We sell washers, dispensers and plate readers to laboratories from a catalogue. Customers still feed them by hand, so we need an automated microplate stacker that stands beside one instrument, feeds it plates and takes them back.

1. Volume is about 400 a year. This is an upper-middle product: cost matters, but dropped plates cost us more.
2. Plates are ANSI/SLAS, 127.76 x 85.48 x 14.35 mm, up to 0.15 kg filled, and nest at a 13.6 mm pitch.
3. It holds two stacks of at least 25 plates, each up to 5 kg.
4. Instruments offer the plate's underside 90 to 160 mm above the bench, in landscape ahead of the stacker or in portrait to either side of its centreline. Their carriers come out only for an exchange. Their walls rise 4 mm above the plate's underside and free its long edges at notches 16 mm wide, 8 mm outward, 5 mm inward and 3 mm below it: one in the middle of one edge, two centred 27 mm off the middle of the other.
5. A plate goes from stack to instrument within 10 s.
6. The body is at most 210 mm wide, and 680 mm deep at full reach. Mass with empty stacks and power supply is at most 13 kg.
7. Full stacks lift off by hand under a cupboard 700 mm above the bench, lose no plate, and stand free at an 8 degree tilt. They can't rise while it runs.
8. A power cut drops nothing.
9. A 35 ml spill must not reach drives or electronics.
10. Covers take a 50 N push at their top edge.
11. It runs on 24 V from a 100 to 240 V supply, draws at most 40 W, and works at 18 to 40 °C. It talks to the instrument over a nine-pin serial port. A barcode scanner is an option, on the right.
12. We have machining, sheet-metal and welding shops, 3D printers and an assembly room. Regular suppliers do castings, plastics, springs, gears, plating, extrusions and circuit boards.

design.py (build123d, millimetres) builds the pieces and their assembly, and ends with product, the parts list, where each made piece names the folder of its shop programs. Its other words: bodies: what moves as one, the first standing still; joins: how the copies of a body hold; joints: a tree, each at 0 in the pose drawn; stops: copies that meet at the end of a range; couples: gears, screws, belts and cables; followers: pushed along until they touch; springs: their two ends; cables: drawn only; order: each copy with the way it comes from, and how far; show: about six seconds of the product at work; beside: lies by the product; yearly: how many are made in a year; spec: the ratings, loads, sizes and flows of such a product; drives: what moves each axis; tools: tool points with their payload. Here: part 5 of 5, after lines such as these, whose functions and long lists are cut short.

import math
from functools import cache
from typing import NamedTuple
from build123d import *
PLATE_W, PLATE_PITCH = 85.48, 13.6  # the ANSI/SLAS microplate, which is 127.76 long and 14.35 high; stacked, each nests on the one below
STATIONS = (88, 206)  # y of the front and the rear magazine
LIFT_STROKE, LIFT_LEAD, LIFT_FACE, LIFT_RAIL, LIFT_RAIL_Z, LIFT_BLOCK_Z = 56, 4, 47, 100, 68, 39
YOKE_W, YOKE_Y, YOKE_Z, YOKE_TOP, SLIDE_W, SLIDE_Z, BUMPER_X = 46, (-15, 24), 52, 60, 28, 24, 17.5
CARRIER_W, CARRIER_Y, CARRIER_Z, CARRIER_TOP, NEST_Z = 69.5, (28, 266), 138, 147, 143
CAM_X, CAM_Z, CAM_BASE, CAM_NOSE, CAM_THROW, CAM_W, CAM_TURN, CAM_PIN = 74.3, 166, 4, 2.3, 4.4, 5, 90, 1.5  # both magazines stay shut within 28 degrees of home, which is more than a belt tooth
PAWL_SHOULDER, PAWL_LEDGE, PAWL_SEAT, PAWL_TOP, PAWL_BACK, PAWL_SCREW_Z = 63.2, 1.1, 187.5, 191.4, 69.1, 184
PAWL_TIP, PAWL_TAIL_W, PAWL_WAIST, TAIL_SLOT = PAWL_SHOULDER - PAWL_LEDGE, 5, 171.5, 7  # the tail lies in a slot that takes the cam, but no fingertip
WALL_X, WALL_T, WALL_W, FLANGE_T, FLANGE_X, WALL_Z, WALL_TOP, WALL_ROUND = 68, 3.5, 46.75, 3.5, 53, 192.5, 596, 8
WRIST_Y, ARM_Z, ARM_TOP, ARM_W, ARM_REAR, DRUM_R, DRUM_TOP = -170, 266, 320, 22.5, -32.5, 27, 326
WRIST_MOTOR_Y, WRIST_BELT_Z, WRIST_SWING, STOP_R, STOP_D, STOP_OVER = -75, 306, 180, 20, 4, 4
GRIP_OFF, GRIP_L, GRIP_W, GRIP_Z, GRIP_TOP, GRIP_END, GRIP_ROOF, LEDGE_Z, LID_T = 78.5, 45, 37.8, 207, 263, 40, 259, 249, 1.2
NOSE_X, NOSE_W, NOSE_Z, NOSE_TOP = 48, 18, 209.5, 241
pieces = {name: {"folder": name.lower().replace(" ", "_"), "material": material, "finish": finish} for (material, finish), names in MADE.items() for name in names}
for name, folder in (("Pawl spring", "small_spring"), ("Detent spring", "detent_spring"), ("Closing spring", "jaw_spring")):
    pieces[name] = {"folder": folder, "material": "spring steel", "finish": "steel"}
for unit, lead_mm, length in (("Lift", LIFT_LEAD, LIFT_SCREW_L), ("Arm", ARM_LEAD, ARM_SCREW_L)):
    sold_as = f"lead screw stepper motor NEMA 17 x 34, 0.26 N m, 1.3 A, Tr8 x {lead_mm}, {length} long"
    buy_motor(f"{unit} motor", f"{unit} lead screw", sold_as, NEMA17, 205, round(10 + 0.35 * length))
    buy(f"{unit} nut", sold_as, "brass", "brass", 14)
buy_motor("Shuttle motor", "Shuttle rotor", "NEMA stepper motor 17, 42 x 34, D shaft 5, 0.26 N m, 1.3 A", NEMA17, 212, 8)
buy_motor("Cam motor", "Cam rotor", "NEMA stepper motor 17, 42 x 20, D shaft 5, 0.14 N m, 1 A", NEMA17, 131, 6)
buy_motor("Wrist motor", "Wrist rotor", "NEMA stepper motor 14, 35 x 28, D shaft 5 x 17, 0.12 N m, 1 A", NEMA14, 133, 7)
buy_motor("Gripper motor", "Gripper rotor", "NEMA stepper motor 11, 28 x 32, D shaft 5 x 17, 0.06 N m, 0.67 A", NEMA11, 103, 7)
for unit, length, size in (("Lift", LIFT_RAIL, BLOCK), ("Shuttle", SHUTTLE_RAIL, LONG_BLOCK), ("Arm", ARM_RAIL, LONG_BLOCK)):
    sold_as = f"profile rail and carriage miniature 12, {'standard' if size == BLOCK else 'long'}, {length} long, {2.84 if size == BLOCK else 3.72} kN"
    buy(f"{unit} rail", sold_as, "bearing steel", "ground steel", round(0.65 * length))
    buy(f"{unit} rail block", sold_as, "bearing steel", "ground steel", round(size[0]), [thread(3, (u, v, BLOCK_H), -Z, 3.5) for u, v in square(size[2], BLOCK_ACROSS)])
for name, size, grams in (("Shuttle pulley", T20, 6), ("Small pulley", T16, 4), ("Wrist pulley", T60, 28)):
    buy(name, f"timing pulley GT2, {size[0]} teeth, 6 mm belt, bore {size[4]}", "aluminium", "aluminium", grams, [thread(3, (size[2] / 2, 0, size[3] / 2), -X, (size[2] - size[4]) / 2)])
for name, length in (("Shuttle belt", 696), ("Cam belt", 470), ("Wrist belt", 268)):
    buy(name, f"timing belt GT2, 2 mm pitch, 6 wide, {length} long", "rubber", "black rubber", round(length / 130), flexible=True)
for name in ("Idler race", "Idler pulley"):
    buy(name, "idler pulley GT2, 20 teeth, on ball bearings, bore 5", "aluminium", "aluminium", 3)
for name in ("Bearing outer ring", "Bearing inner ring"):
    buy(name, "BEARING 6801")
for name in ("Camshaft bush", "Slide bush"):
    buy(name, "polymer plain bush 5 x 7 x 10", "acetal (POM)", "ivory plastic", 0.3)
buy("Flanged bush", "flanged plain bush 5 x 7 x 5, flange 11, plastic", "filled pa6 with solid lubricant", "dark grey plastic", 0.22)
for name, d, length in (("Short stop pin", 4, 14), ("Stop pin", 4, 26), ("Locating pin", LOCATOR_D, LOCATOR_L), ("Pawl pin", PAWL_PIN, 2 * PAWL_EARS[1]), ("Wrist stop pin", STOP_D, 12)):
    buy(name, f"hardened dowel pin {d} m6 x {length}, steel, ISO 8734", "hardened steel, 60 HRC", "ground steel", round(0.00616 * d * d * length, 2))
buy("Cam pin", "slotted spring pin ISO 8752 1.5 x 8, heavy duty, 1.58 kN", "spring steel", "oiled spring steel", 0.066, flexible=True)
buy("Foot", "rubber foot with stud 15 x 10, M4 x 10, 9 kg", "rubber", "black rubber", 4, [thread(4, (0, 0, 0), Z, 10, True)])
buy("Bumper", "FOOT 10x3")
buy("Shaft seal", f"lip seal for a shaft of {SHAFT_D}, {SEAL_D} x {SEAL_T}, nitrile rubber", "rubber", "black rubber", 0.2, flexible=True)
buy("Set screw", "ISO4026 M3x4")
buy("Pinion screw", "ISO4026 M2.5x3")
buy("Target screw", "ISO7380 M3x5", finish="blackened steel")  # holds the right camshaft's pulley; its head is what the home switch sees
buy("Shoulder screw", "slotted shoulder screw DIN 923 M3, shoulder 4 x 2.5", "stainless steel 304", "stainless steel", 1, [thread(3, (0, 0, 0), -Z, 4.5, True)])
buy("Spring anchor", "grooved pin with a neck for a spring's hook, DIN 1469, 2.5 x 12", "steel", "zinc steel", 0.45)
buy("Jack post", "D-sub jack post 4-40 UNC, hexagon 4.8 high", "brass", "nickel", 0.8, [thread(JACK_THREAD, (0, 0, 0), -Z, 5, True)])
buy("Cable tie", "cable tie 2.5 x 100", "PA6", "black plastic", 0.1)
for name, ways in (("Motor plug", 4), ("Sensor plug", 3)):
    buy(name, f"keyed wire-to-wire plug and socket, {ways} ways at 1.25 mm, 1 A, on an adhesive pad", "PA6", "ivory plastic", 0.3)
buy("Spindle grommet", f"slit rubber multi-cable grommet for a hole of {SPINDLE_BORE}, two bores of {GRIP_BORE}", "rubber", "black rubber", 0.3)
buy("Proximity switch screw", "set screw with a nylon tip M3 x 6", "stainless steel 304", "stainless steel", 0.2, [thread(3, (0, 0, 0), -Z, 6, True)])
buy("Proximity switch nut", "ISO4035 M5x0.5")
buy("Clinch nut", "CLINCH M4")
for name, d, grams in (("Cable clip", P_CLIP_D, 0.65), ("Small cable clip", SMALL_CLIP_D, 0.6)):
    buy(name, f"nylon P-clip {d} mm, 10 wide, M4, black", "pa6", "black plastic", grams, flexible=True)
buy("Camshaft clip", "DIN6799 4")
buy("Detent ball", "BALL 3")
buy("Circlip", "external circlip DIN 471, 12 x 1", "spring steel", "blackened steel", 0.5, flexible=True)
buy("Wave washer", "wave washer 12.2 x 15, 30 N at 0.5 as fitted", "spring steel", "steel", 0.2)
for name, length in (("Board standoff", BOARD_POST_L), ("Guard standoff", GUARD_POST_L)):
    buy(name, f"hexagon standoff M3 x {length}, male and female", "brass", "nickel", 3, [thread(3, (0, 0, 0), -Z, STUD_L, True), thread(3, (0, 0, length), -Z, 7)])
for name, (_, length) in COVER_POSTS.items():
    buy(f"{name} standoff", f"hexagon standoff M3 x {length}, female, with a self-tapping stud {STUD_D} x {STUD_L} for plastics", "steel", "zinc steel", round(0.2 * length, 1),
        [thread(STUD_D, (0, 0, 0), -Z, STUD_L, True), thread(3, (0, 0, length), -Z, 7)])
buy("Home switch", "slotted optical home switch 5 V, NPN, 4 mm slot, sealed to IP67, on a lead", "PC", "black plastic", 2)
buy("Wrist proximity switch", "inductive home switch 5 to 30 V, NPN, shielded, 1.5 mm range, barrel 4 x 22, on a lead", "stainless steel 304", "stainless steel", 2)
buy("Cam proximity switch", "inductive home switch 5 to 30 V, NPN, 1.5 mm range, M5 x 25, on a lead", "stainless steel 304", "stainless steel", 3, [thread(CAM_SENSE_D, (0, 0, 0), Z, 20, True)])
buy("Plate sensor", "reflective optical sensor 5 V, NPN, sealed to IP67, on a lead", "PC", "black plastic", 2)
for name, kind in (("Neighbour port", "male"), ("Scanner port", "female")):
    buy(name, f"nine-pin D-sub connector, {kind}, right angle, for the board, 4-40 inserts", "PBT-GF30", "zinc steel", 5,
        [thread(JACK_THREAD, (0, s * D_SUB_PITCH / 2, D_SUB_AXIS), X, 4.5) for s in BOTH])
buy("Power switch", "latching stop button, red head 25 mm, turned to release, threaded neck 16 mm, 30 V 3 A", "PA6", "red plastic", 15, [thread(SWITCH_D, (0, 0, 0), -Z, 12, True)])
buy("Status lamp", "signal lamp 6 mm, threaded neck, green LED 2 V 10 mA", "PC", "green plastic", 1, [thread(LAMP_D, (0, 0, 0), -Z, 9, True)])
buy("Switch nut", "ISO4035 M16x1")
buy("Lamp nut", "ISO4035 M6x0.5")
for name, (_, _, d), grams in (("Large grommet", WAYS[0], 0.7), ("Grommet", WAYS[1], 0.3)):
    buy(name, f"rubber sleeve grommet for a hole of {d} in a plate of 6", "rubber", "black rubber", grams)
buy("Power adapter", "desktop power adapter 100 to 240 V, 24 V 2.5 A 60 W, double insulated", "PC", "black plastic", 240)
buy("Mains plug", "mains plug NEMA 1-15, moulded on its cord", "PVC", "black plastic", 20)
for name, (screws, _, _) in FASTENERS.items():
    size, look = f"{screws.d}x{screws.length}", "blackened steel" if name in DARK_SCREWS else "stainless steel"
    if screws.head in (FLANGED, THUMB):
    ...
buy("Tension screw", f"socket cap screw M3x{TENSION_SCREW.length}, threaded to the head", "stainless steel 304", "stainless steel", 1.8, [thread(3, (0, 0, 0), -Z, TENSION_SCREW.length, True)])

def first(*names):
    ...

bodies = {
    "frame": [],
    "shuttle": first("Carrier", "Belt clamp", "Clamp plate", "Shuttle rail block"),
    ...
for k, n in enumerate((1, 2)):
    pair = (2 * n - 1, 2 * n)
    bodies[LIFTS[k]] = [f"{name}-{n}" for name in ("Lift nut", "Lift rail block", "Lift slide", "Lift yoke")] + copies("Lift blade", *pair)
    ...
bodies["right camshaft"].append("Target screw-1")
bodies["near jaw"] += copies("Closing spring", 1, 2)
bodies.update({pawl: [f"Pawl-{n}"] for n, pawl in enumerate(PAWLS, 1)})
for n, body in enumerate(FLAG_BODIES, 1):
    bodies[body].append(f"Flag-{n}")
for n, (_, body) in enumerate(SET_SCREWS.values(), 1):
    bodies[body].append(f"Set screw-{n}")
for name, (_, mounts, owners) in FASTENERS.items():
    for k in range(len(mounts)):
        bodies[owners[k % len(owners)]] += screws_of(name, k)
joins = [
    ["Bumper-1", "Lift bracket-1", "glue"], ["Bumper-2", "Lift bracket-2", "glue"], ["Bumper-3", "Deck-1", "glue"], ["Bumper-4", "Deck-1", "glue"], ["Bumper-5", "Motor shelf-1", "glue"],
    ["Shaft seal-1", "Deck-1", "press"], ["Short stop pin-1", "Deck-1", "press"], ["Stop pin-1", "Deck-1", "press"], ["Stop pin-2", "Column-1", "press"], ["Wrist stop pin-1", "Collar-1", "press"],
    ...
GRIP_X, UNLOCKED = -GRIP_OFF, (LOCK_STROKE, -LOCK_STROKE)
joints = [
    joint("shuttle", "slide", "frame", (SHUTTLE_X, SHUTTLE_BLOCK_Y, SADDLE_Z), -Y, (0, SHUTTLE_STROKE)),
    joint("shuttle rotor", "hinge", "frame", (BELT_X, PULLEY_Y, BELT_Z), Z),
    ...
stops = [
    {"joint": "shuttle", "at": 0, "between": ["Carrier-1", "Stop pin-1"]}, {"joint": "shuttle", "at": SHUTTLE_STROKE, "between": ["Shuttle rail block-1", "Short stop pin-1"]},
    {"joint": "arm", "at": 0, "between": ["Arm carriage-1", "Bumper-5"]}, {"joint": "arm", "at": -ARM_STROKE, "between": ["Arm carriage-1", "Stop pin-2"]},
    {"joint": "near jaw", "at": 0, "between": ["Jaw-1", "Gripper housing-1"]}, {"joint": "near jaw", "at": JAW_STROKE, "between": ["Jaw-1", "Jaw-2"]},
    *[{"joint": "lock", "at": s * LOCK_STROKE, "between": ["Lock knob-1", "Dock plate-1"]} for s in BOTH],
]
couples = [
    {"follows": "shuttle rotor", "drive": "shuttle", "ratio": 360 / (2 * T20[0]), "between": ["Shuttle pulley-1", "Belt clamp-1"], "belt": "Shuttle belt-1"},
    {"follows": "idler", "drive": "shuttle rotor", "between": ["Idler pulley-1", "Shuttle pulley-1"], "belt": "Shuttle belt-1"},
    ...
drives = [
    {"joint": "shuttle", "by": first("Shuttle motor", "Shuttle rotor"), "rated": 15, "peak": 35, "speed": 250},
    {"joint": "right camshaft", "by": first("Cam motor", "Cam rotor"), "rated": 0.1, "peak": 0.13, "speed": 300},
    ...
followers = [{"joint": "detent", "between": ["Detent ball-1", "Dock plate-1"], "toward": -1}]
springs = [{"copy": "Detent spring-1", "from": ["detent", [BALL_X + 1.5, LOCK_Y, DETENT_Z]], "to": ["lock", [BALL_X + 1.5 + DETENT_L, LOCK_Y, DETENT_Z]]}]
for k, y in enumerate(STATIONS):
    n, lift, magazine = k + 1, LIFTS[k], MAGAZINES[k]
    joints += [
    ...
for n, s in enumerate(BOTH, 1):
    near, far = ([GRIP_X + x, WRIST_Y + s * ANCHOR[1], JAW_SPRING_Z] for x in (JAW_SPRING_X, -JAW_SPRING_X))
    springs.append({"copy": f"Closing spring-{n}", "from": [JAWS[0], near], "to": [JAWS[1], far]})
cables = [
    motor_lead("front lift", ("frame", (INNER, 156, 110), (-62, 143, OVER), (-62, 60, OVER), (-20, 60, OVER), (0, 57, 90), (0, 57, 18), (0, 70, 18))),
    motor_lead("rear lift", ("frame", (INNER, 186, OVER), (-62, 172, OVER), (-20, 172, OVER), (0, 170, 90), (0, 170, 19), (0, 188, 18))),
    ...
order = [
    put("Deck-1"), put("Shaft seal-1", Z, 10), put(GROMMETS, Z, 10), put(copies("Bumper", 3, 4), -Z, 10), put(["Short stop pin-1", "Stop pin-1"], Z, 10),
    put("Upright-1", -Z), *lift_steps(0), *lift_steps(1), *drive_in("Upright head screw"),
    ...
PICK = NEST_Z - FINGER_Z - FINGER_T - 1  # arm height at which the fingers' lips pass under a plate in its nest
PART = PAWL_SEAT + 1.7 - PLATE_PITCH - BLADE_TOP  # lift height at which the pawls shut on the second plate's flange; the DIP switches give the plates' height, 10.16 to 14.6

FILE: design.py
product = {
    "name": "Automated microplate stacker robot with rotating wrist and gripper", "yearly": 400,
    "pieces": pieces, "bodies": bodies, "joins": joins, "joints": joints, "stops": stops, "couples": couples, "followers": followers, "springs": springs,
    "drives": drives, "cables": cables, "order": order, "beside": first("Power adapter", "Mains plug"),
    "tools": [{"on": "Gripper cover-1", "at": [GRIP_X, WRIST_Y, GRIP_Z], "payload_kg": 0.15},
              {"on": "Carrier-1", "at": [0, sum(STATIONS) / 2, CARRIER_TOP], "payload_kg": 0.3},
              *[{"on": f"Lift yoke-{n}", "at": [0, y + 18, YOKE_TOP], "payload_kg": 5} for n, y in enumerate(STATIONS, 1)]],
    "show": [
        {"move": {"rear lift": LIFT_STROKE, "wrist": -90}, "seconds": 1.2}, {"move": {"right camshaft": -CAM_TURN}, "seconds": 0.3},
        {"move": {"rear lift": PART}, "seconds": 0.2}, {"move": {"right camshaft": 0}, "seconds": 0.3}, {"move": {"rear lift": 0}, "seconds": 1},
        {"move": {"shuttle": STATIONS[1] - WRIST_Y - GRIP_OFF}, "seconds": 1.2}, {"move": {"arm": PICK}, "seconds": 0.4}, {"move": {"near jaw": NOSE_X - PLATE_W / 2}, "seconds": 0.3},
        {"move": {"arm": 0}, "seconds": 0.4}, {"move": {"wrist": -WRIST_SWING, "shuttle": 0}, "seconds": 1.2}, {"move": {"arm": -90, "front lift": PART}, "seconds": 1},
        {"move": {"near jaw": 0, "right camshaft": CAM_TURN}, "seconds": 0.3}, {"move": {"front lift": LIFT_STROKE, "arm": -70}, "seconds": 0.2},
        {"move": {"right camshaft": 0, "arm": -40}, "seconds": 0.3}, {"move": {"arm": 0, "front lift": 0, "wrist": 0}, "seconds": 1.5},
    ],
    "spec": {"size": [None, None, WALL_TOP], "grams": 11380 + 260, "volts": 24, "watts": 40, "celsius": [18, 40],
             "loads": [{"on": f"Pawl-{n}", "newtons": 25, "way": [0, 0, -1], "at": [s * (PAWL_TIP + PAWL_LEDGE / 2), y, PAWL_SEAT]} for n, (y, s) in enumerate(((y, s) for y in STATIONS for s in (1, -1)), 1)]},
}
